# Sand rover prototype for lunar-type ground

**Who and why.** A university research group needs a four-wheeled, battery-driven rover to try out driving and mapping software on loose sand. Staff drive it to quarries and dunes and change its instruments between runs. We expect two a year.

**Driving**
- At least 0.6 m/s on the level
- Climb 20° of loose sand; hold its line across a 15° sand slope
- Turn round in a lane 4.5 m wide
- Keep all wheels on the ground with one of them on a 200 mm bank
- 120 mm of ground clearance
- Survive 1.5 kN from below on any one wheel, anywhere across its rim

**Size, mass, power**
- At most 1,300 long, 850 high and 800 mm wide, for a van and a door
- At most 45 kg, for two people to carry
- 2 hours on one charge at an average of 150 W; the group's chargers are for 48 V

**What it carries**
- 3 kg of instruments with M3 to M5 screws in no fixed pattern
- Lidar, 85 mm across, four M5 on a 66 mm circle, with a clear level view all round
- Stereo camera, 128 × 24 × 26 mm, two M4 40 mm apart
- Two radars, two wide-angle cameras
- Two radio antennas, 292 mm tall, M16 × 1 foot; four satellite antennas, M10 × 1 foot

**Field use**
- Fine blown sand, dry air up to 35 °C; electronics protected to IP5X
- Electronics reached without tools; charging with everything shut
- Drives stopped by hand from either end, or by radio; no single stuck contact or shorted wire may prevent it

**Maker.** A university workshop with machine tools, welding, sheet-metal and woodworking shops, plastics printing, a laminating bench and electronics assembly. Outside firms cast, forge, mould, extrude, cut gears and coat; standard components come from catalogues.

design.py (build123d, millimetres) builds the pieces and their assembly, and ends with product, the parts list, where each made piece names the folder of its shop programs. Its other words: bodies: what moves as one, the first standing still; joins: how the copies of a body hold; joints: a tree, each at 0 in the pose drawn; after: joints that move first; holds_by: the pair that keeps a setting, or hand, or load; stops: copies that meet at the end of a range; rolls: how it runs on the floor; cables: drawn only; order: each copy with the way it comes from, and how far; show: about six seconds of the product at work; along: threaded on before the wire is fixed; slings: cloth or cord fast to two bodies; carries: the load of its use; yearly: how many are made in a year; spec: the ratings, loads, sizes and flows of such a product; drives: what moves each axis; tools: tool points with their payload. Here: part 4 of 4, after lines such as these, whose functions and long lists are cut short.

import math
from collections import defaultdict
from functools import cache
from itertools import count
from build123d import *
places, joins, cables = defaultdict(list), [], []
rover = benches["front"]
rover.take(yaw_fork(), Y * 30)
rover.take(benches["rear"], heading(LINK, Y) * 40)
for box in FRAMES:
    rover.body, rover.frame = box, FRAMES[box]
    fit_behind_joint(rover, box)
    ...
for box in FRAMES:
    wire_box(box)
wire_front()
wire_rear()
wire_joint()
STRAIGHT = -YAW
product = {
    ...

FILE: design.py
    # Battery rail, 48 V 40 A: two single cores of 6 mm2, plus by way of the main switch and minus straight, to the power board. The charging socket, 5 A, has its own lead to the pack.
    # Drive rail, 48 V 30 A: fuse, contactor, then a 7.5 A fuse and an orange cable (2 x 1 mm2 and two pairs) for each actuator, 7 A at peak.
    #   The front two are fed through a 15 A fuse, the orange cable in the joint (2 x 2.5 mm2) and the junction board.
    #   Each actuator has its driver, brake and two encoders inside, and takes the CAN bus and its safe torque off input in the same cable. Without power or that input its brake closes.
    #   With the contactor open, braking current goes back to the battery through a diode; a suppressor on each board holds the rail under the capacitors' 100 V.
    # Logic rail, 12 V 12 A: 5 A fuse, converter, 10 A fuse, then the grey cable (6 x 0.75 mm2: two for each pole, and CAN) to the front. It feeds the computer (5 A fuse; it feeds the three cameras by USB),
    #   the network switch (2 A fuse; it feeds the lidar), radio, radars, both receivers, both joint encoders, the safety relay and the deck sockets. In each box the sockets have a 3 A fuse, and the thin cables another.
    #   All report on CAN or by the blue network cables. A lamp on each board shows, with the lid off, that the drive rail is live. No lead fits a socket with another voltage on its pins.
    # Stop circuit, 12 V 50 mA: the safety relay watches two loops of opposite polarity, each through its own contact in both stop buttons and in the radio (yellow cables).
    #   They cross the joint in a screened cable of their own (5 x 0.34 mm2, with the safe torque off line), which has no supply core. A short between the loops stops the rover;
    #   if a short or a stuck contact holds one loop, the other stops it, and the relay then stays off. It stays off too if the contactor's mirror contact shows a weld.
    #   Its first output charges the drive rail through a PTC thermistor of 25 ohm, for 3 s at most, and within a second pulls in the contactor.
    #   Its second output releases the four safe torque off inputs by way of the contactor's auxiliary contact, so no drive can run on the precharge path.
    #   The computer stays on; it must enable the drivers anew, and doesn't if they reported a live rail during the stop.
    "cables": cables,
    # The cables are laid before the clamp caps and the lids go on; the order leaves them out
    "order": rover.steps,
    "show": [{"move": {"roll": 700, "yaw": STRAIGHT, "twist": 6}, "seconds": 1.5}, {"move": {"roll": 1400, "yaw": STRAIGHT + 20, "twist": -6}, "seconds": 1.5},
             {"move": {"roll": 2000, "yaw": STRAIGHT - 20, "twist": 0}, "seconds": 2}, {"move": {"roll": 2500, "yaw": STRAIGHT}, "seconds": 1}],
    "spec": {"grams": 32000, "volts": 48, "watts": 150, "run_hours": 2},
    "carries": [{"on": ["Rear lid-1"], "newtons": 30}],
}
